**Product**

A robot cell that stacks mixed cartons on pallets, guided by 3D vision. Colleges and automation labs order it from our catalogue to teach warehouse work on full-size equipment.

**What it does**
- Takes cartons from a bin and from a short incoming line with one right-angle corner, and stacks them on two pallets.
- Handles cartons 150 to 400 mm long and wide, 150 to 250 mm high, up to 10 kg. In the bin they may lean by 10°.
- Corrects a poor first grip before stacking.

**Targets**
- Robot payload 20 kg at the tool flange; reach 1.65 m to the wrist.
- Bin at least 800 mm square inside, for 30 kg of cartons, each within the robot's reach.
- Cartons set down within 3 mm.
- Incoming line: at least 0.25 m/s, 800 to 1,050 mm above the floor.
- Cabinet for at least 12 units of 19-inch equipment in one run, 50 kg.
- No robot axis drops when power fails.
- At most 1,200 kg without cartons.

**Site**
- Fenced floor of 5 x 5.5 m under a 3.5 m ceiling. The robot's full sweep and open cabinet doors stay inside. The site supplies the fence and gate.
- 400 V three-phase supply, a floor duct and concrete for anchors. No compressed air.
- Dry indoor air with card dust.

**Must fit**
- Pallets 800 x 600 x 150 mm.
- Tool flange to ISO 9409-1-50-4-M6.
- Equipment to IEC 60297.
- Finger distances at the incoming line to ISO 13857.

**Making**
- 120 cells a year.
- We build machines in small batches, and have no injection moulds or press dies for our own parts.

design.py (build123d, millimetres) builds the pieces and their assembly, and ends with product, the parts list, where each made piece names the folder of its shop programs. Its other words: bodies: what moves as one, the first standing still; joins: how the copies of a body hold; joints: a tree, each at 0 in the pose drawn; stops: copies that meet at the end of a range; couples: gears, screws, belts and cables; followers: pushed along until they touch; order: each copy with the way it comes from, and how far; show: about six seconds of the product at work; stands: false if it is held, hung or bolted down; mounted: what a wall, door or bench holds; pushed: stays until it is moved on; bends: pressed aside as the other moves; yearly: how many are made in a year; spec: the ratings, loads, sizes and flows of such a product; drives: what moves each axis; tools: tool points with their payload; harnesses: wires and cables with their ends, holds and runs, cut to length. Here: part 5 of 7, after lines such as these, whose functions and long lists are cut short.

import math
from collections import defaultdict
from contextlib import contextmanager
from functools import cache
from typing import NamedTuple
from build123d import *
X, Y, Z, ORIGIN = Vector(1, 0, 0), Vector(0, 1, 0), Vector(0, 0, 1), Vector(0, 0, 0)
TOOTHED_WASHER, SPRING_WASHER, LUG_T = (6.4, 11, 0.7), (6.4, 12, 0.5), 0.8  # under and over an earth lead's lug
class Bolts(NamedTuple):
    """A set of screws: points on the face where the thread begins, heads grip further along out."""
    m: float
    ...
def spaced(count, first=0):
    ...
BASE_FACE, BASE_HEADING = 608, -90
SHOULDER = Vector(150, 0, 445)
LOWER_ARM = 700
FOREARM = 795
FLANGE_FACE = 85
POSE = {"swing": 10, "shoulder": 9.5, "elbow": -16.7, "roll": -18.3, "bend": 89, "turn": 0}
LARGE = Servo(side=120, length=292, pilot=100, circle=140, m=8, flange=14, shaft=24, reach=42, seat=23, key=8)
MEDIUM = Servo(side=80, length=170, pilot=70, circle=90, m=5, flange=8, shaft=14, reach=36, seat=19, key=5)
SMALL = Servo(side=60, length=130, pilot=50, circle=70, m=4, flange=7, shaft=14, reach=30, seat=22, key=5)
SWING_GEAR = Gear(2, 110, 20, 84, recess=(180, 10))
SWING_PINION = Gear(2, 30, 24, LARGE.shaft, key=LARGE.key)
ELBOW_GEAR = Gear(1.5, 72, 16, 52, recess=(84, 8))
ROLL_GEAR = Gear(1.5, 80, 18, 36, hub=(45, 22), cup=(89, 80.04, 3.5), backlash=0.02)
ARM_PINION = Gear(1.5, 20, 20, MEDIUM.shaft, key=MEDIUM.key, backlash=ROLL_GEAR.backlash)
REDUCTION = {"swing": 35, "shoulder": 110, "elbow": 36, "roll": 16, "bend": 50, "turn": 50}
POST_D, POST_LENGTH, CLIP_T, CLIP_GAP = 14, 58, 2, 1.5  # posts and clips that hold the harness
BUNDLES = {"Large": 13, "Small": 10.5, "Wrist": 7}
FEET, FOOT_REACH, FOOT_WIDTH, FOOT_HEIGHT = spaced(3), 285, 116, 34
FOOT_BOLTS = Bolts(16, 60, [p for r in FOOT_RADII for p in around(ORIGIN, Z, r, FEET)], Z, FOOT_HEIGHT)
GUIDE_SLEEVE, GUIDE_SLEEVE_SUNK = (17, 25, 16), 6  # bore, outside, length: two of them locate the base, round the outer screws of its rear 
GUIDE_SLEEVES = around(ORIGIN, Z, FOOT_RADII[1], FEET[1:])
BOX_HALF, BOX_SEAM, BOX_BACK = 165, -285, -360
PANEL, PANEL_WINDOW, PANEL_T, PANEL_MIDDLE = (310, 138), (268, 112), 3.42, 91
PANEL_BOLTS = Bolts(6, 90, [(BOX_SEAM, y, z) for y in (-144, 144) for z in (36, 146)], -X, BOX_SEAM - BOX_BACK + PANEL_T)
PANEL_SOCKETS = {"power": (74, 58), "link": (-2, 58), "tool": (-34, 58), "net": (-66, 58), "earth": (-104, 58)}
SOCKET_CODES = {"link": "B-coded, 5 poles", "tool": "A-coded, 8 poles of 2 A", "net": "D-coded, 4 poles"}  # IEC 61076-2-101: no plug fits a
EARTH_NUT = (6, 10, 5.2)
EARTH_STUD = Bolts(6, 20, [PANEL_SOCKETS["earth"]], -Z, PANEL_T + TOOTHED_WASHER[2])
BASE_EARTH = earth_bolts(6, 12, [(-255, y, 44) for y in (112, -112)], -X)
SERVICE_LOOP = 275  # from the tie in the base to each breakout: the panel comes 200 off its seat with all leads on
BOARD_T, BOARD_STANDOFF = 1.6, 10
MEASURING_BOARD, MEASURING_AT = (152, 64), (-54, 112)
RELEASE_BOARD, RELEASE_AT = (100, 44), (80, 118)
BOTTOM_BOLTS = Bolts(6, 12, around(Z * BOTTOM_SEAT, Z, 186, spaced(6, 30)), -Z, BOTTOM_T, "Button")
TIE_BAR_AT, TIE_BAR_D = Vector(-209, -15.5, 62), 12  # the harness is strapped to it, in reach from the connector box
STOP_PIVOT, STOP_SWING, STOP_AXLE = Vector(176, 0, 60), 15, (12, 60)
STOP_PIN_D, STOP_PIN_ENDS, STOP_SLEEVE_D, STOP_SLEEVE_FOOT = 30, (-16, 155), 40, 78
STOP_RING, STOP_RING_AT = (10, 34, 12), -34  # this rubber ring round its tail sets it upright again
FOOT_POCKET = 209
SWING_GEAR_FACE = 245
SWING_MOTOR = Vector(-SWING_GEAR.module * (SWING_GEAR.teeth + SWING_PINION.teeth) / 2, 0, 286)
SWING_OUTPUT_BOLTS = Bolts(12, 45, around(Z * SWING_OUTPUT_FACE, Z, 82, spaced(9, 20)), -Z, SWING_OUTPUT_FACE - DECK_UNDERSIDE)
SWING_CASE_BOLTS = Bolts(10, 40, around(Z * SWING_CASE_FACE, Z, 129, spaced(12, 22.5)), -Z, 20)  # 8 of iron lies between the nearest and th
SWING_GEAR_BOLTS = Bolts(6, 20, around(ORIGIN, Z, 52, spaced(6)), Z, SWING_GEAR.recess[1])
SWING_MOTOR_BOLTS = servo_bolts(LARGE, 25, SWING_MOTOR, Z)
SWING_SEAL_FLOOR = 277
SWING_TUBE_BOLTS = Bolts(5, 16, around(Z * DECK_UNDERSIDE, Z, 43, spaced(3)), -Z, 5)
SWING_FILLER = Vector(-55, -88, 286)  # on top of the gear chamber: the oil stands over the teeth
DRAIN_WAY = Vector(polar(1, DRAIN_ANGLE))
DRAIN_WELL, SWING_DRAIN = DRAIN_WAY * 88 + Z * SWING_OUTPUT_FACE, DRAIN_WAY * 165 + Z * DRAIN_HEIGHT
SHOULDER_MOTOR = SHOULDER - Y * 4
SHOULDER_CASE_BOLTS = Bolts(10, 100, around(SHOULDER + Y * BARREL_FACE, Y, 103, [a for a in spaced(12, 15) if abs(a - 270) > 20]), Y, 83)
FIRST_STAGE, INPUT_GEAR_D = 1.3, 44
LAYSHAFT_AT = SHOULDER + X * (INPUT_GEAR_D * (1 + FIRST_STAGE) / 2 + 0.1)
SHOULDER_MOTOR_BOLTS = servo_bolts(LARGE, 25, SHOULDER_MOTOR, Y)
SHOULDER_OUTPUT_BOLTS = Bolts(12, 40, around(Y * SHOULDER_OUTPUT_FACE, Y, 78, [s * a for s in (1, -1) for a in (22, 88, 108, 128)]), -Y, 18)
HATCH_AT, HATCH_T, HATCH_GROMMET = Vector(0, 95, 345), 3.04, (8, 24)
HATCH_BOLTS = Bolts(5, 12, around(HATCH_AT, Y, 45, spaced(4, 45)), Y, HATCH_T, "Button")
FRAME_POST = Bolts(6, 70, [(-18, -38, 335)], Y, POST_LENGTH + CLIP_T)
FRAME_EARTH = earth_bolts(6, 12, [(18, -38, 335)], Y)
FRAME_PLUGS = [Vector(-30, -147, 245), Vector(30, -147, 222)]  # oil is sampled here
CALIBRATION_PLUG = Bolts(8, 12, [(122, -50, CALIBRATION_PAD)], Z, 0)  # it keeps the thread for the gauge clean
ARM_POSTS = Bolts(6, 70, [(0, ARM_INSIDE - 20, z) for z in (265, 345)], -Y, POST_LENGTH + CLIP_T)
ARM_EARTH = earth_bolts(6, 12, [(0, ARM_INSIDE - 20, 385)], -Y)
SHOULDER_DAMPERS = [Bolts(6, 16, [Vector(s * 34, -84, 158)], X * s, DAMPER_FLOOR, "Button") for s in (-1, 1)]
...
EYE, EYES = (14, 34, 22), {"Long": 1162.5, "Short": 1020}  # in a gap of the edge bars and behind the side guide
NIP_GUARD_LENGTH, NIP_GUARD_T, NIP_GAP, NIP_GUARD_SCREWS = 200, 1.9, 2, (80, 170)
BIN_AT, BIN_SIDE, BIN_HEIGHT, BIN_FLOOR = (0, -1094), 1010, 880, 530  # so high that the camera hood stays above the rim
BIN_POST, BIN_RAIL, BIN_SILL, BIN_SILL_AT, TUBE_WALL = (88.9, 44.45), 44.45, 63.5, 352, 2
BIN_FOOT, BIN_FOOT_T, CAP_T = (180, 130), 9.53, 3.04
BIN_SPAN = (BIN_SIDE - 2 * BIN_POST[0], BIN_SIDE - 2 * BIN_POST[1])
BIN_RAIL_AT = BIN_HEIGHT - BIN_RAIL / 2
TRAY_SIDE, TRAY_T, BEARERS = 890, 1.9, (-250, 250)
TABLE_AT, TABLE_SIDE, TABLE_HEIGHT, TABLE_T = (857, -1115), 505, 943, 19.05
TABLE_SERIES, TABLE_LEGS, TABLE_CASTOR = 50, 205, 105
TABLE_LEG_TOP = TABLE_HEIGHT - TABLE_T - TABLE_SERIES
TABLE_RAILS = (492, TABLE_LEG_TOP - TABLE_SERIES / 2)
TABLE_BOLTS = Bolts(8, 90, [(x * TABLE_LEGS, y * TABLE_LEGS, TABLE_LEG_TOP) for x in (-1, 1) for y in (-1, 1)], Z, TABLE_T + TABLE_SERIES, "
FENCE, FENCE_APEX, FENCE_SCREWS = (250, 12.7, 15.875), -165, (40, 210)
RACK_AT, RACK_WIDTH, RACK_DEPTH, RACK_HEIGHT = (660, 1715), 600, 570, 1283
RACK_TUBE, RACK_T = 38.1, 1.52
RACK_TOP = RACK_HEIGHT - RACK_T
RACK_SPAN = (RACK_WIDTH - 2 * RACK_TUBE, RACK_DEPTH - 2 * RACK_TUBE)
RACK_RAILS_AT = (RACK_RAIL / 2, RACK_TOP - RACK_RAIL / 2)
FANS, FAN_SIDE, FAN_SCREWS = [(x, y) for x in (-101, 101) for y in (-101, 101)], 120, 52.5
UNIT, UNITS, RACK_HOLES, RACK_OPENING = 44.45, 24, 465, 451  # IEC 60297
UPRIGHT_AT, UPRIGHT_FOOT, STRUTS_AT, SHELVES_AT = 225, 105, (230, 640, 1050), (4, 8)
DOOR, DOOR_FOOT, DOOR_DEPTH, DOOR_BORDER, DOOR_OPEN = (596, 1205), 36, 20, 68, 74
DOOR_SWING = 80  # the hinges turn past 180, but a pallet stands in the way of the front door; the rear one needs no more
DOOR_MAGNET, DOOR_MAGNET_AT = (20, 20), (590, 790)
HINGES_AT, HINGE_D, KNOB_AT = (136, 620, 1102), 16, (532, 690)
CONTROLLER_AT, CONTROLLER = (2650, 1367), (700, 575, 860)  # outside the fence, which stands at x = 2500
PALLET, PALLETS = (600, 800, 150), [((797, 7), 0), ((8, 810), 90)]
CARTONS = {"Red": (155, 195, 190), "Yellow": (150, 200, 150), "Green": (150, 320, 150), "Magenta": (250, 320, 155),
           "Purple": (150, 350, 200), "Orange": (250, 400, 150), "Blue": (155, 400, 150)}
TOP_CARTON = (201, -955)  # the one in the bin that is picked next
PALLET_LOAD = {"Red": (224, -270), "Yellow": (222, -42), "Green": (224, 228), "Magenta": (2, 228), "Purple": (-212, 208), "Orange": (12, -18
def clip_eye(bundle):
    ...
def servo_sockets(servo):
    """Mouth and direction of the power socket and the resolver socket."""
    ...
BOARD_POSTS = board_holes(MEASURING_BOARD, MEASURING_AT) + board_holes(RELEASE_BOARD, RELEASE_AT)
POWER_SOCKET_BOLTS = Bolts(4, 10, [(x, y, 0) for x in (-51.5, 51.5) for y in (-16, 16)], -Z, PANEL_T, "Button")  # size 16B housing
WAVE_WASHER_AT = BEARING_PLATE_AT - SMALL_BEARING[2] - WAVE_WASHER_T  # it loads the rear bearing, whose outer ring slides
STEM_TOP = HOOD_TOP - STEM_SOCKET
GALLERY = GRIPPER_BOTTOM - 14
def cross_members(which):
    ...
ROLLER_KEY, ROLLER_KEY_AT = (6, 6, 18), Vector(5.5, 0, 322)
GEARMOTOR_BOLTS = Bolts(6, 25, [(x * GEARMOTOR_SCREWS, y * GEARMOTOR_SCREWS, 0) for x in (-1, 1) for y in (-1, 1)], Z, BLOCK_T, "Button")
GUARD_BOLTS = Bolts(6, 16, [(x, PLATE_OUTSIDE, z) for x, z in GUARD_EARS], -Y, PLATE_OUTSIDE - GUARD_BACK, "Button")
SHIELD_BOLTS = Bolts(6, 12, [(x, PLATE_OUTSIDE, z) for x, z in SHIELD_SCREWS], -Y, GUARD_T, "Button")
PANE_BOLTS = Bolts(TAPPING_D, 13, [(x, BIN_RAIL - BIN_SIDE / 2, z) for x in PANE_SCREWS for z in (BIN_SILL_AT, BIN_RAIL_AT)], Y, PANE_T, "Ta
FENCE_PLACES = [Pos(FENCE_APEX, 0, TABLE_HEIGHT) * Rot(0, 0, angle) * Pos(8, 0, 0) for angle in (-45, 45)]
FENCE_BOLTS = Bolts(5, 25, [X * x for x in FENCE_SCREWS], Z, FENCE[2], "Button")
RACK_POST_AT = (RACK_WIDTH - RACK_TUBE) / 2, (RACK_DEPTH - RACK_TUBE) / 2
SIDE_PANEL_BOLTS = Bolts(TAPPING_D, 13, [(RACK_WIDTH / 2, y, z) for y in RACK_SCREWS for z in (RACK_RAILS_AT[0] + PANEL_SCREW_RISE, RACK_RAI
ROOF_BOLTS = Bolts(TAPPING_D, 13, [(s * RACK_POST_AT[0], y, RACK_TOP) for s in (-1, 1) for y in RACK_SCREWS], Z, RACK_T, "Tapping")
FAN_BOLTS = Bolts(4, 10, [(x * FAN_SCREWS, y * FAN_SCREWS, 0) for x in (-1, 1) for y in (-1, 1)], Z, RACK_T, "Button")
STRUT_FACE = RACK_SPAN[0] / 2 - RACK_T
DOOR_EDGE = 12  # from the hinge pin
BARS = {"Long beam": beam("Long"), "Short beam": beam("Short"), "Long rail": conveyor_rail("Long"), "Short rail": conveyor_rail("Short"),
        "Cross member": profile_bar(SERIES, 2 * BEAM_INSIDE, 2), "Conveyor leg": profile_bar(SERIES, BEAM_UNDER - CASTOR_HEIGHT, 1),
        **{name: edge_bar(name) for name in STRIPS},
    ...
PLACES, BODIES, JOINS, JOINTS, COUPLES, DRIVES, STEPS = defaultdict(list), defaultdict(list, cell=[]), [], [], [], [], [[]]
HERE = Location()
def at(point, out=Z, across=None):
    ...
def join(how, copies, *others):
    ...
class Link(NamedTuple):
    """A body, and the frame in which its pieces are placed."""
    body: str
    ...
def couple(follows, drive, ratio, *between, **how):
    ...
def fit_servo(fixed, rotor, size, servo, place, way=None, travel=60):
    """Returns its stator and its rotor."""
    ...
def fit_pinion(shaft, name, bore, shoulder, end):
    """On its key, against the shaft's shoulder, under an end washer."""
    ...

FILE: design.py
def fit_geared_servo(fixed, axis, size, servo, place, pinion, gap_to, bolts):
    """A motor with its pinion, which turns a gap to the gear; returns the pinion."""
    rotor = fixed.hinge(f"{axis} rotor", place * Rot(0, 0, gap_to))
    with fixed.group(f"{axis} motor", bolts.out, 200):
        MOTORS[axis] = fit_servo(fixed, rotor, size, servo, place)
        wheel = fit_pinion(rotor, pinion, servo.shaft, servo.reach - servo.seat, servo.reach)
    fixed.screw(bolts)
    return wheel


def fit_bearing(number, outer, inner, place, way):
    """Both links have the same frame; returns the outer and the inner ring."""
    return outer.put([outer.add(f"Bearing {number} outer ring", place), inner.add(f"Bearing {number} inner ring", place)], way, 45)


def fit_dampers(link, name, sets):
    for bolts in sets:
        link.fit(name, at(bolts.points[0], bolts.out, bolts.out.cross(Y)), bolts.out, 20)
        link.screw(bolts)


def fit_post(link, bolts, size, toward, through_slot=False):
    link.fit_all("Clip post", [at(p, bolts.out) for p in bolts.points], bolts.out, 140)
    for head in bolts.heads():
        clip = link.on(at(head - bolts.out * CLIP_T, bolts.out, toward))
        copy = clip.fit(f"{size} cable clip", path=[clip.way(v) for v in ([Z * 18, X * -10, Z * 70] if through_slot else [Z * 140])])
        CLIPS.append({"by": copy, "at": clip.point(clip_eye(BUNDLES[size])), "along": clip.way(Y)})
    link.screw(bolts)


def fit_earth_screws(link, casting, bolts):
    LUGS[link.body] = [{"on": f"{casting}-1", "by": f"ring M{bolts.m}", "at": link.point(point), "row": link.way(bolts.out)} for point in bolts.points]
    link.screw(bolts, 30)


MOTORS, CLIPS, LUGS = {}, [], {}
cell = Link("cell", HERE)
base = cell.on(Pos(0, 0, BASE_FACE) * Rot(0, 0, BASE_HEADING))
frame = base.axis("swing", "swing frame", ORIGIN, Z)
arm = frame.axis("shoulder", "lower arm", SHOULDER, Y)
elbow = arm.axis("elbow", "elbow housing", Z * LOWER_ARM, Y)
wrist = elbow.axis("roll", "forearm", ROLL_AXIS + X * FOREARM, X)
forearm = wrist.on(Pos(-ROLL_AXIS - X * FOREARM))
tilt = wrist.axis("bend", "tilt body", ORIGIN, Y)
tool = tilt.axis("turn", "tool head", ORIGIN, X)
panel = base.on(at(X * BOX_BACK, X))


def braze_stem():
    with tool.group("stem"):
        join("braze", tool.fit("Tool adapter"), tool.fit("Gripper stem", at(X * STEM_TOP, X), X))


def build_pedestal():
    floor, drum = cell.fit("Floor plate"), cell.fit("Pedestal drum", way=Z)
    join("weld", drum, floor)
    join("weld", cell.fit_all("Pedestal gusset", [Rot(0, 0, a) for a in GUSSETS], Z, 600), floor, drum)
    top = cell.fit("Top plate", way=Z)
    pads = base.fit_all("Foot pad", [Rot(0, 0, a) for a in FEET], Z)
    join("weld", [drum, *pads], top)
    for sleeve, rear_pad in zip(base.fit_all("Guide sleeve", [Pos(p - Z * GUIDE_SLEEVE_SUNK) for p in GUIDE_SLEEVES], Z), pads[1:]):
        join("press", sleeve, rear_pad)


def build_swing():
    centre = frame.hinge("swing gear", Pos(0, 0, SWING_GEAR_FACE))
    stop = base.hinge("stop pin", Pos(STOP_PIVOT), X, range=[-STOP_SWING, STOP_SWING])
    with base.group("base and frame", Z, 100):
        casting = frame.fit("Swing frame")
        join("press", frame.fit("Swing seal", at(Z * SWING_SEAL_FLOOR, -Z), -Z, 130), casting)
        with frame.group("swing reducer", -Z, 120):
            _, output, hub = frame.put([frame.add("Swing reducer case"), base.add("Swing reducer output"), centre.add("Swing reducer input")])
            gear = centre.fit("Swing gear", way=Z)
            centre.screw(SWING_GEAR_BOLTS)
        frame.screw(SWING_CASE_BOLTS)
        with base.group("base", -Z, 120):
            foot = base.fit("Base")
            base.fit("Stop ring", Pos(STOP_PIVOT + Z * STOP_RING_AT), Z, 150)
            join("glue", stop.fit("Stop pin", way=Z, travel=150), stop.fit("Stop sleeve", Pos(0, 0, STOP_SLEEVE_FOOT), Z, 90))
            join("press", base.fit("Stop axle", at((FOOT_POCKET, 0, STOP_PIVOT.Z), -X), X, 80), foot)
        base.screw(SWING_OUTPUT_BOLTS)
        base.fit("Swing cable tube", way=-Z, travel=300)
        base.screw(SWING_TUBE_BOLTS)
        base.fit("Bottom plate", way=-Z)
        base.screw(BOTTOM_BOLTS)
    base.screw_in_turn(FOOT_BOLTS, 160)
    pinion = fit_geared_servo(frame, "swing", "Large", LARGE, at(SWING_MOTOR, -Z, -X), "Swing pinion", 180 / SWING_PINION.teeth, SWING_MOTOR_BOLTS)
    couple("swing gear", "swing", REDUCTION["swing"], hub, output, unit=True)
    couple("swing rotor", "swing gear", SWING_GEAR.teeth / SWING_PINION.teeth, pinion, gear)
    frame.fit_all("Oil plug", [at(p, -Y) for p in FRAME_PLUGS], -Y, 20)
    base.fit("Oil plug", at(SWING_DRAIN, DRAIN_WAY), DRAIN_WAY, 40)
    frame.fit("Oil plug", Pos(SWING_FILLER), Z, 20)
    frame.screw(CALIBRATION_PLUG)


def build_shoulder():
    place = at(SHOULDER_MOTOR, -Y, Z)
    rotor, lay = frame.hinge("shoulder rotor", place), frame.hinge("shoulder layshaft", Pos(LAYSHAFT_AT), Y)
    _, output, wheel, sleeve = frame.put([link.add(f"Shoulder reducer {part}") for link, part in ((frame, "case"), (arm, "output"), (lay, "layshaft"), (rotor, "input"))], -Y, 120)
    frame.screw(SHOULDER_CASE_BOLTS)
    MOTORS["shoulder"] = fit_servo(frame, rotor, "Large", LARGE, place, Y, 160)
    frame.screw(SHOULDER_MOTOR_BOLTS)
    couple("shoulder layshaft", "shoulder", REDUCTION["shoulder"], wheel, output, unit=True)
    couple("shoulder rotor", "shoulder layshaft", FIRST_STAGE, sleeve, wheel, unit=True)
    with arm.group("lower arm", -Y, 150):
        arm.fit("Lower arm")
        fit_dampers(arm, "Shoulder damper", SHOULDER_DAMPERS)
    arm.screw(SHOULDER_OUTPUT_BOLTS)


def build_forearm():
    gap_to = math.degrees(math.atan2(ROLL_AXIS.Z - ROLL_DRIVE.Z, -ROLL_DRIVE.Y))
    mesh = (gap_to + 180 - POSE["roll"]) * ROLL_GEAR.teeth / ARM_PINION.teeth
    shaft = elbow.hinge("roll pinion", at(ROLL_DRIVE, X) * Rot(0, 0, gap_to + mesh + 180 / ARM_PINION.teeth))
    place = at(ROLL_DRIVE - X * GEARHEAD_LENGTH, X)
    rotor = elbow.hinge("roll rotor", place)
    with elbow.group("forearm", X, 260):
        case = elbow.fit("Gear case")
        rings = [fit_bearing(71916, elbow, elbow.on(body="forearm"), at(ROLL_AXIS + X * x, X), way) for x, way in zip(ROLL_BEARINGS_AT, (-X, X))]
        join("press", [rings[0][0], rings[1][0], elbow.fit("Nose seal", at(ROLL_AXIS + X * NOSE_FRONT, -X), X)], case)
        with forearm.group("forearm tube", X, 220):
            tube = forearm.fit("Forearm tube")
            track = forearm.fit("Nose sleeve", at(ROLL_AXIS + X * (NOSE_FRONT + 0.5), -X), -X, 200)
        join("press", [rings[0][1], rings[1][1], track], tube)
        forearm.fit("Roll shim", at(ROLL_AXIS + X * ROLL_BEARINGS_AT[0], -X), -X)
        gear = forearm.fit("Roll gear", at(ROLL_AXIS + X * (TUBE_START - ROLL_GEAR.width), X), -X)
        forearm.screw(ROLL_GEAR_BOLTS, 50)
        with elbow.group("roll drive", -X, 80):
            plate = elbow.fit("Motor plate")
            dowels = elbow.fit_all("Case dowel", [at(p + X * (ELBOW_FRONT + PLATE_FRONT - CASE_DOWEL[1]) / 2, X) for p in CASE_DOWELS], X)
            join("press", [*dowels, elbow.fit("Plate seal", at(ROLL_AXIS + X * (PLATE_FRONT - PLATE_SEAL[2]), X), X)], plate)
            _, output, sleeve = elbow.put([elbow.add("Gearhead case"), shaft.add("Gearhead output"), rotor.add("Gearhead input")], -X)
            elbow.screw_from_side(GEARHEAD_BOLTS, lambda head: (head + X * GEARHEAD_BOLTS.grip - ROLL_DRIVE) * 3)
            MOTORS["roll"] = fit_servo(elbow, rotor, "Small", SMALL, place, -X)
            elbow.screw(ROLL_MOTOR_BOLTS)
            pinion = fit_pinion(shaft, "Arm pinion", ARM_PINION.bore, GEARHEAD_SHOULDER, GEARHEAD_END)
        elbow.screw(PLATE_BOLTS)
        elbow.screw(MESH_SCREW, 30)  # the play is read at the tube with a dial gauge, and the gearhead's screws are then pulled tight
    elbow.screw(CASE_BOLTS)
    elbow.screw(CASE_LOW_BOLTS)
    elbow.fit_all("Oil plug", [at(p, X) for p in CASE_PLUGS], X, 20)
    couple("roll pinion", "roll", -ROLL_GEAR.teeth / ARM_PINION.teeth, pinion, gear)
    couple("roll rotor", "roll pinion", REDUCTION["roll"], sleeve, output, unit=True)


def build_elbow():
    centre = elbow.hinge("elbow gear", at(Y * ELBOW_GEAR_FACE, Y))
    with elbow.group("elbow", Y, 120):
        join("press", elbow.fit("Elbow housing"), elbow.fit("Elbow cable tube", way=Y, travel=260))
        with elbow.group("elbow reducer", -Y, 100):
            _, output, hub = elbow.put([elbow.add("Elbow reducer case"), arm.add("Elbow reducer output"), centre.add("Elbow reducer input")])
            gear = centre.fit("Elbow gear", way=Z)
            centre.screw(ELBOW_GEAR_BOLTS)
        elbow.screw(ELBOW_CASE_BOLTS)
        join("press", arm.fit("Elbow seal", at((0, ELBOW_SEAL_FLOOR - ELBOW_SEAL[2], LOWER_ARM), Y), -Y), output)
        for name, port in zip(("Grease nipple", "Gallery plug"), GREASE_PORTS):
            elbow.fit(name, at(port, -Z), -Z, 20)
        pinion = fit_geared_servo(elbow, "elbow", "Medium", MEDIUM, at(ELBOW_MOTOR, -Y, X), "Arm pinion", 180 / ARM_PINION.teeth, ELBOW_MOTOR_BOLTS)
        fit_dampers(elbow, "Elbow damper", ELBOW_DAMPERS)
    arm.screw(ELBOW_OUTPUT_BOLTS)
    couple("elbow gear", "elbow", REDUCTION["elbow"], hub, output, unit=True)
    couple("elbow rotor", "elbow gear", ELBOW_GEAR.teeth / ARM_PINION.teeth, pinion, gear)


def build_tilt_body():
    rotor = tilt.hinge("turn rotor", axis=X)
    with wrist.group("tilt body", X, 180):
        body = tilt.fit("Tilt body")
        stator = tilt.fit("Turn motor stator", at(X * STATOR_AT, X), -X, 70)
        front_rings = fit_bearing(6800, tilt, rotor, at(X * 30, X), -X)
        with tilt.group("turn rotor", -X, 110):
            shaft = rotor.fit("Rotor shaft")
            magnets = rotor.fit("Turn motor magnets", at(X * (STATOR_AT + 3), X), X)
        with tilt.group("bearing plate", -X, 60):
            tilt.fit("Bearing plate")
            tilt.fit("Wave washer", at(X * WAVE_WASHER_AT, X), X)
            rear_rings = fit_bearing(6800, tilt, rotor, at(X * BEARING_PLATE_AT, -X), X)
        _, disc = tilt.put([tilt.add("Turn brake"), rotor.add("Turn brake disc", at(X * (BRAKE_AT - 1), -X))], -X)
        tilt.screw(BRAKE_BOLTS)
        rotor.fit("Rotor spacer", at(X * (BRAKE_AT - 1 - BRAKE_DISC_T), -X), -X)
        resolver, core = tilt.put([tilt.add("Turn resolver"), rotor.add("Turn resolver rotor", at(X * (RESOLVER_AT - 1), -X))], -X)
        tilt.screw(RESOLVER_BOLTS)
        holder = tilt.fit("Tube holder", way=-X)
        _, output, wave = tilt.put([tilt.add("Turn reducer case"), tool.add("Turn reducer output"), rotor.add("Turn wave generator", at(X * 41, X))], X)
        tilt.screw(TURN_CASE_BOLTS)
        tube = tilt.fit("Wire tube", at(X * WIRE_TUBE_AT, X), X, 120)
        ring_case, ring_core = tilt.put([tool.add("Slip ring case"), tilt.add("Slip ring core")], X)
        with tool.group("tool flange", X, 60):
            flange = tool.fit("Tool flange")
            join("press", tool.fit("Flange dowel", at(TOOL_DOWEL[0] - X * 8, X), X), flange)
        tool.screw(FLANGE_BOLTS)
    join("glue", stator, body)
    join("glue", holder, resolver, tube)
    join("glue", ring_core, tube)
    join("glue", ring_case, output)
    join("glue", [magnets, disc, core, wave], shaft)
    join("press", front_rings[0], body)
    join("press", [front_rings[1], rear_rings[1]], shaft)
    MOTORS["turn"] = stator, magnets
    couple("turn rotor", "turn", -REDUCTION["turn"], wave, output, unit=True)
    return body


def build_wrist():
    place = at(X * BEND_MOTOR_FACE, X)
    rotor, wave = wrist.hinge("bend rotor", place), wrist.hinge("bend pulley", at(Y * BELT_FACE, -Y))
    cross = wrist.hinge("cross shaft", at((CROSS_SHAFT_AT, 0, 0), -Y))
    with wrist.group("wrist", X, 170):
        fork = wrist.fit("Wrist fork")
        with wrist.group("bend drive", -X, 110):
            _, crown, sleeve = wrist.put([wrist.add("Bevel gearbox case"), cross.add("Bevel gearbox output", Pos(0, 0, -20)), rotor.add("Bevel gearbox input")])
            MOTORS["bend"] = fit_servo(wrist, rotor, "Small", SMALL, place, -X)
            wrist.screw(BEND_MOTOR_BOLTS)
        wrist.screw(BEVEL_BOLTS)
        wrist.fit("Cable tongue", way=-X)
        wrist.screw(TONGUE_BOLTS)
        with wrist.group("cross shaft", -Y, 110):  # it is pushed in by the bearing's outer ring
            shaft = cross.fit("Cross shaft", Pos(0, 0, -13))
            shaft_rings = fit_bearing(6800, wrist, wrist.on(body=cross.body), at((CROSS_SHAFT_AT, CROSS_BEARING_AT, 0), -Y), -Y)
        body = build_tilt_body()
        with wrist.group("trunnion", Y, 60):
            trunnion = tilt.fit("Trunnion")
            cheek_rings = fit_bearing(6805, wrist, wrist.on(body=tilt.body), at(Y * TRUNNION_BEARING_AT, Y), -Y)
        join("press", trunnion, body, cheek_rings[1])
        join("glue", tilt.fit("Cable drum", way=Y), trunnion)
        join("press", wrist.fit("Fork bush", at((WIRE_HOLE_AT, BUSH_AT, 0), Y), Y), fork)  # it is put round the harness when this is laid
        inner_seat, outer_seat = (at(Y * y, -Y) for y in WAVE_BEARINGS_AT)
        case, output, generator, _ = wrist.put([wrist.add("Bend reducer case"), tilt.add("Bend reducer output"), wave.add("Bend wave generator"), tilt.add("Bend input bearing", inner_seat)], -Y)
        wrist.screw(BEND_CASE_BOLTS)
        tilt.screw(BEND_OUTPUT_BOLTS)
        with wrist.group("seal cap", -Y, 40):
            cap = wrist.fit("Seal cap")
            join("press", wrist.fit("Bend seal", at(Y * (BEND_CASE_END - BEND_SEAL[2]), Y), Y, 20), cap)
        join("glue", cap, case)  # retaining compound seals its rim
        small, large = wrist.put([cross.add("Small pulley", Pos(0, 0, -BELT_FACE)), wave.add("Large pulley")], -Y, 30)
        belt = wrist.fit("Toothed belt", at((CROSS_SHAFT_AT, BELT_FACE - 1, 0), -Y, X), in_place="wound")  # endless; it is slipped over the large pulley while slack
        wrist.put([wrist.add("Tensioner hub"), wrist.hinge("tensioner", at(TENSIONER_AT, -Y)).add("Tensioner roller")], -Y, 20)
        wrist.screw(TENSIONER_BOLT)
        wave_rings = fit_bearing(6800, wrist, wrist.on(body=wave.body), outer_seat, -Y)
        wrist.fit("Side cover", way=-Y)
        wrist.screw(SIDE_COVER_BOLTS)
    forearm.screw_in_turn(TUBE_BOLTS, 70)
    join("press", shaft_rings[0], fork)
    join("press", shaft_rings[1], shaft)
    join("glue", [crown, small], shaft)  # the flats carry the torque, and retaining compound takes up the play
    join("glue", [large, wave_rings[1]], generator)  # both slide on, since nothing but a ball bearing backs this shaft
    couple("bend pulley", "bend", REDUCTION["bend"], generator, output, unit=True)
    couple("cross shaft", "bend pulley", 0, small, large, belt=belt)
    couple("bend rotor", "cross shaft", 1, sleeve, crown, unit=True)


def build_tool():
    with tool.group("tool head", X, 60):
        tool.put(["@stem"])
        tool.fit("Camera hood", way=X, travel=300)
        for name, dogs in (("Camera carrier", CARRIER_DOGS), ("Gripper lid", LID_DOGS)):
            join("glue", tool.fit(name, way=X, travel=300), "Gripper stem-1")  # retaining compound takes up the play
            for dog in dogs:
                tool.screw_from_side(dog, lambda head: X * 300, sunk=4)
        # The split bushes are put round the slip ring's leads when these are drawn in.
        join("press", tool.fit("Adapter bush", at(X * (FLANGE_FACE + 3), -X), -X, 25), "Tool adapter-1")
        for name, point, out in (("Port bush", (CARRIER_UNDER + STEM_PORT, STEM_D / 2, 0), Y), ("Stem bush", X * (GRIPPER_TOP + LID_T), X)):
            join("press", tool.fit(name, at(point, out), out, 20), "Gripper stem-1")
        camera = tool.fit("Camera", path=[tool.way(X * 130), tool.way(Z * 200)])
        tool.screw(CAMERA_BOLTS)
        join("glue", tool.fit("Tie mount", at(CAMERA_TIE, -Z, Y), path=[tool.way(Z * -10), tool.way(X * 100)]), camera)
        with tool.group("suction plate", X, 80):
            tool.fit("Suction plate")
            for hand in (1, -1):
                tool.fit("Gallery plug", at((GALLERY, hand * (GRIPPER_HALF - 0.2), 0), Y * hand), Y * hand, 12)
            tool.fit("Pump seal", at(PUMP_AT + X * PUMP_RING_SEAT[1] / 2, X), -X)
            tool.fit("Vacuum pump", way=-X)
            tool.screw(PUMP_BOLTS)
            tool.fit_all("Suction cup", [at((GRIPPER_BOTTOM, y, 0), X) for y in CUPS], X)
    tool.screw_from_side(TOOL_BOLTS, lambda head: Vector(0, head.Y, head.Z) * 9)


def clip_harnesses():
    """The clips are put round the harnesses when these are laid, and screwed on through hatch, slot and elbow."""
    for bond in ((base, "Base", BASE_EARTH), (frame, "Swing frame", FRAME_EARTH), (arm, "Lower arm", ARM_EARTH), (elbow, "Elbow housing", ELBOW_EARTH),
                 (wrist, "Wrist fork", FORK_EARTH), (tilt, "Tilt body", TILT_EARTH)):
        fit_earth_screws(*bond)
    fit_post(frame, FRAME_POST, "Large", X)
    fit_post(arm, ARM_POSTS, "Small", X, through_slot=True)
    fit_post(elbow, ELBOW_POST, "Small", -X)
    fit_post(elbow, WRIST_POST, "Wrist", Z)


def fit_earth_stud():
    """Toothed washers bite into both faces of the panel; the lug lies between two nuts, under a spring washer."""
    stud, lug = panel.on(Pos(*PANEL_SOCKETS["earth"])), TOOTHED_WASHER[2] + EARTH_NUT[2] + LUG_T
    stud.fit("Toothed washer", at(Z * -PANEL_T, -Z), -Z)
    panel.screw(EARTH_STUD)
    for name, z in (("Toothed washer", 0), ("Earth nut", TOOTHED_WASHER[2]), ("Spring washer", lug), ("Earth nut", lug + SPRING_WASHER[2])):
        stud.fit(name, Pos(0, 0, z), Z)


def shut_covers():
    for name, sets in (("Gripper end", END_BOLTS), ("Gripper face", SKIN_BOLTS)):
        for bolts, angle in zip(sets, (0, 180)):
            tool.fit(name, Rot(angle, 0, 0), bolts.out)
            tool.screw(bolts)
    join("glue", tilt.fit("Cap gasket", way=-X), "Tilt body-1")  # the gaskets are self-adhesive on one side
    tilt.fit("Tilt cap", way=-X)
    tilt.screw(TILT_CAP_BOLTS)
    join("glue", wrist.fit("Cheek gasket", way=Y), "Wrist fork-1")
    wrist.fit("Cable cover", way=Y)
    wrist.screw(CABLE_COVER_BOLTS)
    join("glue", elbow.fit("Elbow gasket", way=Y, travel=220), "Elbow housing-1")
    elbow.fit("Elbow cover", way=Y, travel=220)
    elbow.screw(COVER_BOLTS)
    halves = [frame.fit("Frame hatch", Pos(HATCH_AT) * Rot(0, angle, 0) * Pos(-HATCH_AT), path=[frame.way(way * 16), frame.way(Y * 60)]) for angle, way in ((0, X), (180, -X))]
    frame.screw(HATCH_BOLTS)
    join("snap", frame.fit("Hatch grommet", at(HATCH_AT, Y), Y, 20), halves[0])
    join("glue", base.fit("Box gasket", way=-X), "Base-1")
    join("glue", base.fit("Connector cover", way=-X), base.fit("Panel gasket", way=-X))
    outside = {name: at((*spot, -PANEL_T), -Z) for name, spot in PANEL_SOCKETS.items()}
    with base.group("connector panel", -X, 90):
        join("glue", base.fit("Connector panel"), base.fit("Button membrane", way=-X))
        panel.fit("Power socket", outside["power"], -Z)
        panel.on(outside["power"]).screw(POWER_SOCKET_BOLTS)
        panel.put([panel.add(f"{name.title()} socket", outside[name]) for name in SOCKET_CODES], -Z)
        panel.fit_all("Socket nut", [Pos(*PANEL_SOCKETS[name]) for name in SOCKET_CODES], Z)
        fit_earth_stud()
        panel.fit_all("Board spacer", [Pos(*p) for p in BOARD_POSTS], Z)
        panel.screw(Bolts(3, 8, BOARD_POSTS, -Z, PANEL_T))
        panel.fit("Measuring board", Pos(*MEASURING_AT, BOARD_STANDOFF), Z)
        panel.fit("Brake release board", at((*RELEASE_AT, BOARD_STANDOFF + BOARD_T), -Z, -X), Z)
        panel.screw(Bolts(3, 6, [(*p, BOARD_STANDOFF) for p in BOARD_POSTS], Z, BOARD_T))
    base.screw(PANEL_BOLTS)


class SlottedFrame:
    """A frame of slotted profile. The nuts are slid into each length before the lengths are put together."""

    def __init__(self, link, name):
        self.link, self.name, self.nuts = link, name, {}

    def bar(self, name, start, along, way):
        with self.link.group(f"{self.name}, length {len(self.nuts) + 1}", way, 100):
            copy = self.link.fit(name, at(start, along))
            self.nuts[copy] = STEPS[-1], along, BARS[name].length
        return copy

    def screw(self, bar, points, out, grip):
        steps, along, length = self.nuts[bar]
        steps.append({"put": [self.link.add("Slot nut", at(p, out, along)) for p in points], "from": self.link.way(along), "travel": length})
        steps[1:] = sorted(steps[1:], key=lambda step: PLACES["Slot nut"][int(step["put"][0].split("-")[1]) - 1].position.dot(Vector(step["from"])))
        self.link.screw(Bolts(8, max(n for n in (14, 16, 18, 20, 25, 35, 40) if n < grip + SLOT_DEPTH - 0.5), points, out, grip, "Button"), 55)

    def bracket(self, leg, rail, corner, along, up):
        """In the corner between a leg and a rail that leaves it that way."""
        self.link.fit("Corner bracket", at(corner, up, along), (along + up).normalized(), 20)
        self.screw(leg, [Vector(corner) + up * BRACKET_HOLE], along, BRACKET_WALL)
        self.screw(rail, [Vector(corner) + along * BRACKET_HOLE], up, BRACKET_WALL)

def build_conveyor(which):
    length, place, heading, legs_at = CONVEYORS[which]
    link, name, half = cell.on(Pos(*place) * Rot(0, 0, heading)), which.lower(), SERIES / 2
    stand = SlottedFrame(link, f"{name} conveyor")
    with link.group(f"{name} conveyor", Z, 100):
        beams = {-1: stand.bar(f"{which} beam", (BEAM_START, -BEAM_MIDDLE, ROLLER_AXIS), X, None)}
        link.fit_all("Cross member", [at((x, -BEAM_INSIDE, BEAM_TOP - half), Y) for x in cross_members(which)], Y)
        beams[1] = stand.bar(f"{which} beam", (BEAM_START, BEAM_MIDDLE, ROLLER_AXIS), X, Y)
        for hand in beams:
            link.screw(Bolts(8, 60, [(x, hand * BEAM_INSIDE, BEAM_TOP - half) for x in cross_members(which)], Y * hand, SERIES, "Button"))
        for x, inward in ((0, X), (length, -X)):
            link.fit("Nip guard", at(X * x, Z, inward), -Z)
            for hand in beams:
                stand.screw(beams[hand], [(x + inward.X * u, hand * BEAM_INSIDE, BEAM_UNDER + half) for u in NIP_GUARD_SCREWS], Y * -hand, NIP_GUARD_T)
        legs = {(x, hand): stand.bar("Conveyor leg", (x, hand * BEAM_MIDDLE, CASTOR_HEIGHT), Z, -Z) for x in legs_at for hand in beams}
        rails = {hand: stand.bar(f"{which} rail", (legs_at[0] + half, hand * BEAM_MIDDLE, RAIL_HEIGHT), X, Y * hand) for hand in beams}
        for x, inward in zip(legs_at, (X, -X)):
            cross = stand.bar("Cross member", (x, -BEAM_INSIDE, RAIL_HEIGHT), Y, -inward)
            for hand in beams:
                leg, foot = legs[x, hand], Vector(x, hand * BEAM_MIDDLE, 0)
                stand.bracket(leg, beams[hand], foot + inward * half + Z * BEAM_UNDER, inward, -Z)
                stand.bracket(leg, rails[hand], foot + inward * half + Z * (RAIL_HEIGHT + half), inward, Z)
                stand.bracket(leg, cross, foot - Y * hand * half + Z * (RAIL_HEIGHT + half), Y * -hand, Z)
                link.fit("Conveyor castor", at(foot, Z, -X), -Z, 25)
                link.fit("Floor bracket", at(foot + Y * hand * half, Z, Y * hand), Y * hand)
                stand.screw(leg, [foot + Y * hand * half + Z * z for z in FLOOR_BRACKET_SCREWS], Y * hand, FLOOR_BRACKET_T)
        link.fit(f"{which} bed", way=Z)
        if which == "Long":
            link.fit("Long bed", at(Z * (2 * BEAM_TOP + BED_T), -Z, X), Z)
        else:
            link.fit("Short drive bed", way=Z)
        link.screw(Bolts(*JACK_SCREW, [(length - BEAM_START, hand * BEAM_MIDDLE, ROLLER_AXIS - half) for hand in beams], X, BEAM_START - BLOCK_HEEL - JACK_HEAD[1], "Jack"))
        rollers = {x: link.hinge(f"{name} {kind}", at((x, 0, ROLLER_AXIS), -Y), -Z) for x, kind in ((0, "belt"), (length, "idler"))}
        tubes = []
        for (x, roller), inward in zip(rollers.items(), (X, -X)):
            with link.group(roller.body + " roller", -inward, 100):
                tubes.append(roller.fit("Roller tube", Pos(0, 0, -ROLLER_LENGTH / 2)))
                ends = {-1: roller.fit("Roller idle end" if x else "Roller drive end", way=Z), 1: roller.fit("Roller idle end", Rot(180, 0, 0), -Z)}
            join("press", ends.values(), tubes[-1])
            for hand in beams:
                seat = at((x, hand * BEAM_OUTSIDE, ROLLER_AXIS), Y * hand, inward)
                with link.group(f"roller block {len(PLACES['Roller block']) + 1}", Y * hand, 100):
                    holder = link.fit("Roller block", seat)
                    outer, inner = fit_bearing(6004, link, link.on(body=roller.body), seat * Pos(0, 0, -SERIES), Y * -hand)
                join("press", outer, holder)
                join("press", inner, ends[hand])
                stand.screw(beams[hand], [(x + inward.X * u, hand * BEAM_OUTSIDE, ROLLER_AXIS + v) for u, v in BLOCK_SCREWS], Y * hand, BLOCK_T)
        band = link.fit(f"{which} band", at((0, BAND_WIDTH / 2, ROLLER_AXIS), -Y, X), in_place="threaded")  # and laced
        couple(f"{name} idler", f"{name} belt", 0, tubes[1], tubes[0], belt=band)
        under = BED_T
        if which == "Short":
            link.put([*map(link.add, GUIDES)], Z)
            with link.group("transfer plate", Y, 60):
                join("weld", link.fit("Transfer plate"), link.fit("Transfer web", way=-Z))
            stand.screw(beams[1], [(x, BEAM_OUTSIDE, BEAM_TOP - half) for x in TRANSFER_SCREWS], Y, BED_T)
            under += GUIDE_T
        for piece, x, hand in EDGE_PIECES[which]:
            bar = BARS[piece]
            across, top, _ = bar.holes[0].points[0]
            thick = STRIPS[piece][2]
            link.fit(piece, at((x + bar.length * (hand < 0), hand * (BEAM_MIDDLE - across), BEAM_TOP + under + thick - top), X * hand, Y * hand), Z, 130)
            stand.screw(beams[hand], [(x + along, hand * BEAM_MIDDLE, BEAM_TOP) for along in STRIPS[piece][1]], Z, under + thick)
        link.fit("Photo-eye", Pos(EYES[which], BEAM_MIDDLE, BEAM_TOP + under), Z, 130)
        stand.screw(beams[1], [(EYES[which], BEAM_MIDDLE, BEAM_TOP)], Z, under + EYE[2])
        fit_chain_drive(link, name, stand, beams[-1], rollers[0])
    return band


def fit_chain_drive(link, name, stand, beam_copy, roller):
    face = at((GEARMOTOR_AT[0], -BEAM_OUTSIDE, GEARMOTOR_AT[1]), -Y)
    shaft = link.hinge(f"{name} gearmotor", face, -Z)
    link.fit("Gearmotor plate", way=-Y)
    stand.screw(beam_copy, [(x, -BEAM_OUTSIDE, z) for x, z in MOTOR_PLATE_SCREWS], -Y, BLOCK_T)
    motor = link.put([link.add("Gearmotor", face), shaft.add("Gearmotor shaft")], Y)
    link.on(face).screw(GEARMOTOR_BOLTS)
    link.fit("Motor shield", way=-Y)
    link.screw(SHIELD_BOLTS)
    link.fit("Guard back", way=-Y)
    roller.fit("Roller key", at(ROLLER_KEY_AT, X, Z), X, 20)
    hubs = shaft.on(Pos(0, 0, -CHAIN_MIDDLE - BEAM_OUTSIDE)), roller.on(Pos(0, 0, -CHAIN_MIDDLE))
    wheels = [hub.fit("Sprocket", way=Z) for hub in hubs]
    for hub in hubs:
        hub.screw(SPROCKET_SCREW)
    line = link.on(at((0, 0, ROLLER_AXIS), -Y, X) * Rot(0, 0, -CHAIN_SLOPE))
    couple(shaft.body, roller.body, 0, *wheels, belt=line.fit("Chain", Pos(0, 0, -CHAIN_MIDDLE - 6), in_place="opened"))
    guard = line.on(Pos(CHAIN_SPAN / 2, 0, -GUARD_BACK))
    with link.group(f"{name} guard", -Y, 60):
        cover, rims = guard.fit("Guard face"), [guard.fit("Guard rim", Rot(0, 0, angle), -Z) for angle in (180, 0)]
        join("weld", rims, cover)
        for ear, half_rim in zip(link.fit_all("Guard ear", [at(head + Y * GUARD_EAR_T, -Y, X) for head in GUARD_BOLTS.heads()], Y), rims):
            join("weld", ear, half_rim)
    link.screw(GUARD_BOLTS)
    DRIVES.append({"joint": roller.body, "by": motor, "rated": 22, "peak": 35, "speed": 420})


def build_bin():
    link, inset_by = cell.on(Pos(*BIN_AT)), BIN_SIDE / 2 - BIN_RAIL / 2
    corners = {(x, y): Pos(x * (BIN_SIDE - BIN_POST[0]) / 2, y * inset_by) for x, y in ((-1, -1), (1, -1), (1, 1), (-1, 1))}
    with link.group("bin", Z, 100):
        posts = link.fit_all("Bin post", [corner * Pos(0, 0, BIN_FOOT_T) for corner in corners.values()])
        sills = []
        for k, angle in enumerate(spaced(4)):
            wall, kind, length = link.on(Rot(0, 0, angle)), ("front", "side")[k % 2], BIN_SPAN[k % 2]
            rail, sill = wall.put([wall.add(f"Bin {kind} {part}", at((-length / 2, -inset_by, z), X)) for part, z in (("rail", BIN_RAIL_AT), ("sill", BIN_SILL_AT))], -Y)
            join("weld", [rail, sill], posts[k], posts[(k + 1) % 4])
            for hand, post in ((-1, posts[k]), (1, posts[(k + 1) % 4])):
                join("weld", wall.fit("Bin gusset", at((hand * length / 2, -inset_by, BIN_SILL_AT - BIN_SILL / 2), Z, X * -hand), -Y), sill, post)
            sills.append(sill)
        for corner, post in zip(corners.values(), posts):
            cheeks = link.fit_all("Bin cheek", [corner * Rot(0, 0, angle) for angle in (0, 180)], -Z, 120)
            join("weld", [*cheeks, link.fit("Bin foot", corner, -Z), link.fit("Bin cap", corner * Pos(0, 0, BIN_HEIGHT - CAP_T), Z)], post)
        bearers = link.fit_all("Bin bearer", [at((x, -BIN_SPAN[1] / 2, BIN_SILL_AT), Y) for x in BEARERS], -Z)
        tray = link.fit("Bin tray", way=Z, travel=700)
        join("weld", bearers, sills[0], sills[2], tray)
        for angle in spaced(4):
            link.fit("Bin pane", Rot(0, 0, angle), Z, 700)
            link.on(Rot(0, 0, angle)).screw_in_turn(PANE_BOLTS, 30)
    return tray


def build_table():
    link, half = cell.on(Pos(*TABLE_AT)), TABLE_SERIES / 2
    stand = SlottedFrame(link, "table")
    corners = [Vector(x, y) * TABLE_LEGS for x, y in ((-1, -1), (1, -1), (1, 1), (-1, 1))]
    with link.group("table", Z, 100):
        legs = [stand.bar("Table leg", corner + Z * TABLE_CASTOR, Z, Z) for corner in corners]
        for k, corner in enumerate(corners):
            along = (corners[(k + 1) % 4] - corner).normalized()
            for z in TABLE_RAILS:
                rail = stand.bar("Table rail", corner + along * half + Z * z, along, along.cross(Z))
                stand.bracket(legs[k], rail, corner + along * half + Z * (z - half), along, -Z)
                stand.bracket(legs[(k + 1) % 4], rail, corners[(k + 1) % 4] - along * half + Z * (z - half), -along, -Z)
        for y in (-TABLE_LEGS, TABLE_LEGS):
            bearer = link.fit("Table bearer", at((-TABLE_SIDE / 2, y, TABLE_LEG_TOP + half), X), Z)
            join("press", [link.fit("End cap", at((s * TABLE_SIDE / 2, y, TABLE_LEG_TOP + half), X * s), X * s, 15) for s in (-1, 1)], bearer)
        link.fit("Table top", way=Z)
        link.screw(TABLE_BOLTS)
        for place in FENCE_PLACES:
            link.fit("Fence", place * at(Z * FENCE[2] / 2, X), Z)
            link.on(place).screw(FENCE_BOLTS)
        link.fit_all("Table castor", [at(corner, Z, X * math.copysign(1, corner.X)) for corner in corners], -Z, 25)


def build_rack():
    link, (px, py) = cell.on(Pos(*RACK_AT)), RACK_POST_AT
    with link.group("rack", Z, 100):
        posts = dict(zip(corners := [(x, y) for x in (-1, 1) for y in (-1, 1)], link.fit_all("Rack post", [Pos(x * px, y * py) for x, y in corners])))
        sills, struts = [], {}
        for hand in (-1, 1):
            rails = link.fit_all("Rack side rail", [at((hand * px, hand * up * RACK_SPAN[1] / 2, z), Y * -hand * up, X * hand) for z, up in zip(RACK_RAILS_AT, (-1, 1))], X * hand)
            struts[hand] = link.fit_all("Rack strut", [Pos(0, 0, z) * Rot(0, 0, 90 - 90 * hand) for z in STRUTS_AT], X * -hand)
            join("weld", rails + struts[hand], posts[hand, -1], posts[hand, 1])
        for hand in (-1, 1):
            rails = link.fit_all("Rack front rail", [at((-RACK_SPAN[0] / 2, hand * py, z), X) for z in RACK_RAILS_AT], Y * hand)
            join("weld", rails, posts[-1, hand], posts[1, hand])
            sills.append(rails[0])
        join("weld", link.fit("Rack floor", way=-Y, travel=600), *sills)
        uprights = [link.fit("Rack upright", at((x * STRUT_FACE, y * UPRIGHT_AT, UPRIGHT_FOOT + UNITS * UNIT / 2), Z * -x * y, X * x), X * -x) for x, y in corners]
        for (x, _), upright in zip(corners, uprights):
            join("weld", upright, *struts[x])
        for units in SHELVES_AT:
            join("weld", link.fit("Rack shelf", Pos(0, 0, UPRIGHT_FOOT + units * UNIT), Z, 1100), *uprights)
        for name, angle, opened, post, far_post in (("Front door", 0, DOOR_OPEN, posts[-1, -1], posts[1, -1]), ("Rear door", 180, 0, posts[1, 1], posts[-1, 1])):
            pin = link.on(Rot(0, 0, angle) * Pos(-DOOR[0] / 2 - DOOR_EDGE, -RACK_DEPTH / 2 - DOOR_EDGE))
            door = pin.hinge(name.lower(), Rot(0, 0, -opened), -Z, range=[-opened, DOOR_SWING - opened], holds_by="hand")
            join("glue", pin.fit("Door magnet", at((DOOR_MAGNET_AT[0], DOOR_EDGE, DOOR_MAGNET_AT[1]), -Y), -Y, 25), far_post)
            with door.group(door.body, -Y, 90):
                leaf = door.fit(name)
                if opened:
                    join("glue", door.fit("Door glass", way=Y, travel=30), leaf)
                door.fit("Door knob", at((KNOB_AT[0], -DOOR_DEPTH / 2, KNOB_AT[1]), -Y), -Y, 30)
                door.fit("Socket nut", at((KNOB_AT[0], RACK_T - DOOR_DEPTH / 2, KNOB_AT[1]), Y), Y, 25)
            for z in HINGES_AT:
                fixed, moving = pin.put([pin.add("Hinge pin leaf", Pos(0, 0, z)), door.add("Hinge door leaf", Pos(0, 0, z))], -X)
                join("weld", fixed, post)
                join("weld", moving, leaf)
        for angle in (0, 180):
            link.on(Rot(0, 0, angle)).fit("Rack side panel", way=X)
            link.on(Rot(0, 0, angle)).screw(SIDE_PANEL_BOLTS)
        with link.group("rack roof", Z, 60):
            link.fit("Rack roof")
            for fan in FANS:
                link.fit("Fan", Pos(*fan, RACK_TOP), -Z)
                link.on(Pos(*fan, RACK_TOP)).screw(FAN_BOLTS)
        link.screw(ROOF_BOLTS)


def set_out_controller():
    link = cell.on(Pos(*CONTROLLER_AT))
    fittings = [("Stop button", 55, 690), ("Motors on button", 58, 636), ("Controller plug", 42, 488), ("Controller plug", 42, 430), ("Controller plug", 84, 424),
                ("Pendant socket", 62, 340), ("Service flap", 62, 268)]
    link.put([link.add("Controller"), link.add("Controller handle"), *(link.add(name, at((x, 6, z), -Y)) for name, x, z in fittings)], X)


def stack(link, colour, x, y, z, support, lying=HERE, over=BIN_HEIGHT):
    carton = link.fit(f"{colour} carton", Pos(x, y, z + abs((lying * Pos(*CARTONS[colour])).position.Z) / 2) * lying, Z, max(over + 20 - z, 150))
    join("rests", carton, support)
    return carton


def set_out_cartons(tray, long_band, short_band):
    on_edge, belt_top = Rot(0, 90, 0), ROLLER_AXIS + ROLLER_D / 2 + BAND_T
    for place, angle in PALLETS:
        link = cell.on(Pos(*place) * Rot(0, 0, angle))
        pallet = link.fit("Pallet", way=Z)
        for colour, (x, y) in PALLET_LOAD.items():
            stack(link, colour, x, y, PALLET[2], pallet, over=PALLET[2] + max(high for *_, high in CARTONS.values()))
    for colour, x, y, lying in (("Magenta", -329, -1300, on_edge), ("Orange", -148, -1232, on_edge), ("Green", -162, -841, HERE), ("Purple", 15, -970, HERE), ("Red", 280, -1400, HERE)):
        stack(cell, colour, x, y, BIN_FLOOR, tray, lying)
    stack(cell, "Blue", *TOP_CARTON, BIN_FLOOR + CARTONS["Yellow"][1], stack(cell, "Yellow", *TOP_CARTON, BIN_FLOOR, tray, Rot(90, 0, 0)))
    stack(cell, "Yellow", -1419, -210, belt_top, long_band)
    stack(cell, "Magenta", -1180, -1124, belt_top, short_band, on_edge)


def build_cell():
    for build in (braze_stem, build_pedestal, build_swing, build_shoulder, build_elbow, build_forearm, build_wrist, clip_harnesses, build_tool, shut_covers):
        build()
    bands, tray = [build_conveyor(which) for which in CONVEYORS], build_bin()
    build_table()
    build_rack()
    set_out_controller()
    set_out_cartons(tray, *bands)


build_cell()


# ================================================================ wiring
# Rails, all fused and earthed in the controller, whose stop button drops both contactors and with them the drives, the RELEASE line and the ENABLE lines:
#   six drive outputs, 400 V: 5, 5, 2.5, 1, 1 and 0.6 A (2.5 times that at peak), power socket pins 1 to 24, three phases and earth to each motor
#   protective earth: the power socket's two earth terminals, one to the stud on the panel and one to the base; from there an AWG16 lead, spliced to swing frame and
#     lower arm, to the elbow housing, and an AWG18 lead on to wrist fork and tilt body: 0.07 ohm in all, beside the motors' own earth wires
#   brakes, 24 V 2.2 A: power socket pins 29 to 31, past a free row, to the brake release board with its fuses, and a pair from there to each brake;
#     BY_HAND, which feeds the release buttons, is live only while the controller's key switch stands at "service"
#   measuring board, 24 V 0.2 A, and its RS-485 link: link socket; it excites and reads each resolver through screened twisted pairs
#   camera and vacuum pump, each 24 V 1.5 A on a fuse of 2 A, the vent valve's output and the vacuum switch's input: tool socket; the camera's Ethernet: net socket
#   conveyor gear motors, 400 V 0.6 A each from a feeder; a RUN output works each one's starter: their leads end at the site's floor duct
#   rack fans, 24 V 0.5 A in all: their leads end at the duct too
# The cables in that duct, from the mains to the controller and from there to these leads and to the base's sockets, are left out
# The arm's harness ends in three plugs under the elbow cover, the wrist's goes on from there, and the tool is plugged to the leads of the slip ring.
# No jacket would bear the twist in the hollow axes, so both are loose fine-stranded PTFE wires (1700 degrees a metre or more) and thin screened pairs (1540).
# The stretches that lie on the axes take 900 (axis 1: 180 degrees on 200), 1250 (axis 2: 125 on 100) and 1110 (axis 3: 128 on 115), as the clips are closed at mid-range.
# The screens of one unit's pairs share a drain wire, which has a pin of its own.
LINK_NETS, BRAKE_SUPPLY_NETS = ["+24V", "LINK_A", "GND", "LINK_B"], ["BY_HAND", "RELEASE", "GND"]
MOTOR_WIRES = {1: (18, 5), 2: (18, 5), 3: (20, 2.5), 4: (22, 1), 5: (22, 1), 6: (22, 0.6)}  # axis: AWG, amps
SIGNAL_PAIR, DATA_PAIR = ("0.05 PTFE 600 V screened twisted robot cable", 1.3), ("0.05 PTFE 600 V 100 ohm screened twisted robot cable", 1.3)
DATA_CABLE = ("0.05 PTFE 600 V screened star-quad robot cable", 1.7)
RESOLVER_COLOURS = ("white", "brown", "green", "yellow", "grey", "pink")
DATA_NETS = ["TX+", "RX+", "TX-", "RX-"]  # in the order of an M12 socket's pins
TOOL_CORES = [("CAMERA+24V", "red", 1.5), ("CAMERA_0V", "blue", 1.5), ("PUMP+24V", "orange", 1.5), ("PUMP_0V", "blue", 1.5), ("VENT", "yellow", 0.1), ("VACUUM_OK", "violet", 0.02)]
WIRE = "AWG{} PTFE flex 600 V"
ELBOW_PLUGS = {"wrist power": ("Micro-Fit 2x4", Vector(4, 62, 165)), "wrist supply": ("Micro-Fit 2x5", Vector(24, 52, 165)), "wrist signals": ("Micro-Fit 2x10", Vector(44, 42, 165))}


def phases(axis, amps):
    return [(f"U{axis}", "brown", amps), (f"V{axis}", "black", amps), (f"W{axis}", "grey", amps), ("PE", "green-yellow", 0)]


def brake_pair(axis):
    return [(net, colour, 0.5 if axis < 3 else 0.35) for net, colour in ((f"BRAKE{axis}", "red"), ("GND", "blue"))]


def signals(nets):
    return [(net, colour, 0.02) for net, colour in zip(nets, RESOLVER_COLOURS)]


def cable(kind, d, source, target, cores, first_pins=(1, 1), screen=None, step=1):
    """screen: the net of a drain wire that goes to the next pin."""
    pins = [*range(0, step * len(cores), step), step * (len(cores) - 1) + 1]
    return {"kind": f"{len(cores)}x{kind}", "d": d, "from": source, "to": target,
            "cores": [[net, *(str(first + k) for first in first_pins), colour, amps] for k, (net, colour, amps) in zip(pins, cores + [(screen, "black", 0)] * bool(screen))]}


def loose(source, target, cores, first_pins=(1, 1), awg=26):
    return [[net, f"{source}.{first_pins[0] + k}", f"{target}.{first_pins[1] + k}", f"{WIRE.format(awg)} {colour}", amps] for k, (net, colour, amps) in enumerate(cores)]


def resolver_nets(axis):
    return ["EXC_A" if axis <= 3 else "EXC_B", "GND", *(f"{winding}{axis}{pole}" for winding in ("SIN", "COS") for pole in "PN")]


def resolver_pairs(axis, source, target, first_pins):
    cores = signals(resolver_nets(axis))
    return [cable(*SIGNAL_PAIR, source, target, cores[n:n + 2], [first + n for first in first_pins], "GND" if n == 4 else None) for n in (0, 2, 4)]


def bonds(awg, *pairs):
    return [["PE", *(name if "." in name else f"{name}.1" for name in pair), f"{WIRE.format(awg)} green-yellow"] for pair in pairs]


def earth_lug(link, out, k=0, **more):
    return {**LUGS[link.body][k], "out": link.way(out), **more}


def splice(link, point, along):
    return {"by": "splice", "body": link.body, **breakout(link, point, along)}


def end(link, copy, by, point, out, row=None, **more):
    return {"on": copy, "by": by, "at": link.point(point), "out": link.way(out), **({"row": link.way(row)} if row else {}), **more}


def tie(link, copy, point, along):
    return {"tie": copy, "at": link.point(point), "along": link.way(along)}


def gripped(link, copy, point, along):
    return {"by": copy, "at": link.point(point), "along": link.way(along)}


def breakout(link, point, along):
    return {"at": link.point(point), "along": link.way(along)}


def led(link, *points):
    return [link.point(p) for p in points]


def braided(*via):
    return {"via": list(via), "cover": "white braid"}


def motor_ends(axis, size, k, servo, **more):
    name, plugs = f"{size} motor {'cover' if servo is SMALL else 'case'}", ("M17 7", "M12 8") if servo is LARGE else ("Micro-Fit 2x3", "JST PH 7")
    return {f"{letter}{axis}": end(cell.on(PLACES[name][k - 1]), f"{name}-{k}", by, mouth, out, X, keyed="numbered", **more) for letter, by, (mouth, out) in zip("mr", plugs, servo_sockets(servo))}


def elbow_ends(out, other):
    return {name: {"by": by, "body": elbow.body, "at": elbow.point(p), "out": elbow.way(out), "row": elbow.way(Y), "mates": f"{other}.{name}", "fitted_in_place": True} for name, (by, p) in ELBOW_PLUGS.items()}


def arm_ends():
    (py, pz), inside = PANEL_SOCKETS["power"], BOX_BACK - PANEL_T + 12
    pins = {**{str(k + 1): (8.5 * (k // 4 - 3.5), 6.5 * (k % 4 - 1.5)) for k in range(32)}, "PE1": (-38, 0), "PE2": (38, 0)}
    return {"power": end(base, "Power socket-1", "ferrule", (inside - 2, py, pz), X, pins={pin: base.point(inside - 2, py + y, pz + z) for pin, (y, z) in pins.items()}),
            "earth": end(base, "Earth nut-1", "ring M6", (BOX_BACK + TOOTHED_WASHER[2] + EARTH_NUT[2], *PANEL_SOCKETS["earth"]), (0, 0.6, -0.8), X),
            "bond": earth_lug(base, Z), "base bond": earth_lug(base, Z, 1), "frame bond": earth_lug(frame, X), "arm bond": earth_lug(arm, Z), "elbow bond": earth_lug(elbow, Z),
            "frame splice": splice(frame, (40, -5, 362), (1, -1, -1)), "arm splice": splice(arm, (22, -155, 415), Y),
            **{name: end(base, f"{name.title()} socket-1", "ferrule", (inside, *PANEL_SOCKETS[name]), X, Y, pitch=2) for name in SOCKET_CODES},
            "board": {"board": "Measuring board-1", "ref": "J1"}, **{f"j{axis}": {"board": "Measuring board-1", "ref": f"J{axis + 1}", "keyed": "numbered"} for axis in range(1, 7)},
            "supply": {"board": "Brake release board-1", "ref": "J1"}, "brakes": {"board": "Brake release board-1", "ref": "J2"},
            **motor_ends(1, "Large", 1, LARGE), **motor_ends(2, "Large", 2, LARGE), **motor_ends(3, "Medium", 1, MEDIUM), **motor_ends(4, "Small", 1, SMALL), **elbow_ends(-Z, "Wrist")}


def arm_holds():
    return {"signals": breakout(base, (-270, -14, 66), X), "drives": breakout(base, (-270, 16, 62), X),
            "base": tie(base, "Base-1", TIE_BAR_AT + Y * (TIE_BAR_D + BUNDLES["Large"]) / 2, X),
            **dict(zip(("frame", "low", "high", "elbow"), CLIPS)), "hatch": gripped(frame, "Hatch grommet-1", HATCH_AT + Y * 2, Y),
            "motors": breakout(elbow, (-45, 28, 135), -X)}


def arm_runs():
    outside = (("m1", 260, (-40, 150, 355), (-135, 170, 420)), ("r1", 210, (-30, 140, 370), (-105, 145, 422)), ("m2", 190, (-15, 135, 375), (-20, 142, 445)), ("r2", 135, (4, 130, 365), (10, 142, 415)))
    tails = {"tool": 85, "net": 100, "j1": 135, "j2": 120, "j3": 105, "j4": 95, "j5": 85, "j6": 80}
    loop = ((-250, 45, 52), (-246, 85, 80), (-246, 72, 128), (-248, 25, 118), (-240, 6, 76))
    return [*(braided(name, length, "signals") for name, length in tails.items()), ["link", 85, "signals"], ["board", 80, "signals"],
            braided("power", 105, "drives"), braided("brakes", 115, "drives"), ["supply", 95, "drives"], ["earth", 160, "drives"],
            ["bond", 290, *led(base, (-270, 118, 110), (-295, 95, 150), (-305, 70, 105), (-300, 40, 75)), "drives"],
            *(braided(name, SERVICE_LOOP, *led(base, *((x, hand * y, z) for x, y, z in loop)), "base") for name, hand in (("signals", -1), ("drives", 1))),
            ["base bond", 170, *led(base, (-245, -100, 75), (-236, -55, 42)), "base"],
            braided("frame", 60, "frame splice"), ["frame splice", 50, "frame bond"], braided("high", 80, "arm splice"), ["arm splice", 45, "arm bond"],
            ["motors", 150, *led(elbow, (-85, 5, 125), (-85, -55, 122)), "elbow bond"],
            braided("base", 580, *led(base, (-130, 2, 58), (-55, 26, 52), (15, 56, 48), (42, 8, 66), (4, 0, 135), (0, 4, 280)), "frame"),
            braided("frame", 140, *led(frame, (2, 32, 382), (2, 66, 356)), "hatch"),
            *(braided("hatch", length, *led(frame, *points), name) for name, length, *points in outside),
            braided("frame", 620, *led(frame, (14, -10, 408), (55, -42, 440), (110, -62, 445), (148, -105, 445)), *led(arm, (0, -160, 3), (0, -196, 55), (4, -194, 140)), "low"),
            braided("low", 82, "high"),
            braided("high", 600, *led(arm, (0, -188, 600), (0, -186, 668), (0, -155, 699)), *led(elbow, (0, -100, 0), (0, -40, 0)), "elbow"),
            braided("elbow", 95, "motors"), braided("motors", 84, "m3"), braided("motors", 100, "r3"),
            braided("motors", 130, *led(elbow, (-102, -10, 160)), "m4"), braided("motors", 140, *led(elbow, (-104, -22, 158)), "r4"),
            *(braided("elbow", 120, name) for name in ELBOW_PLUGS)]
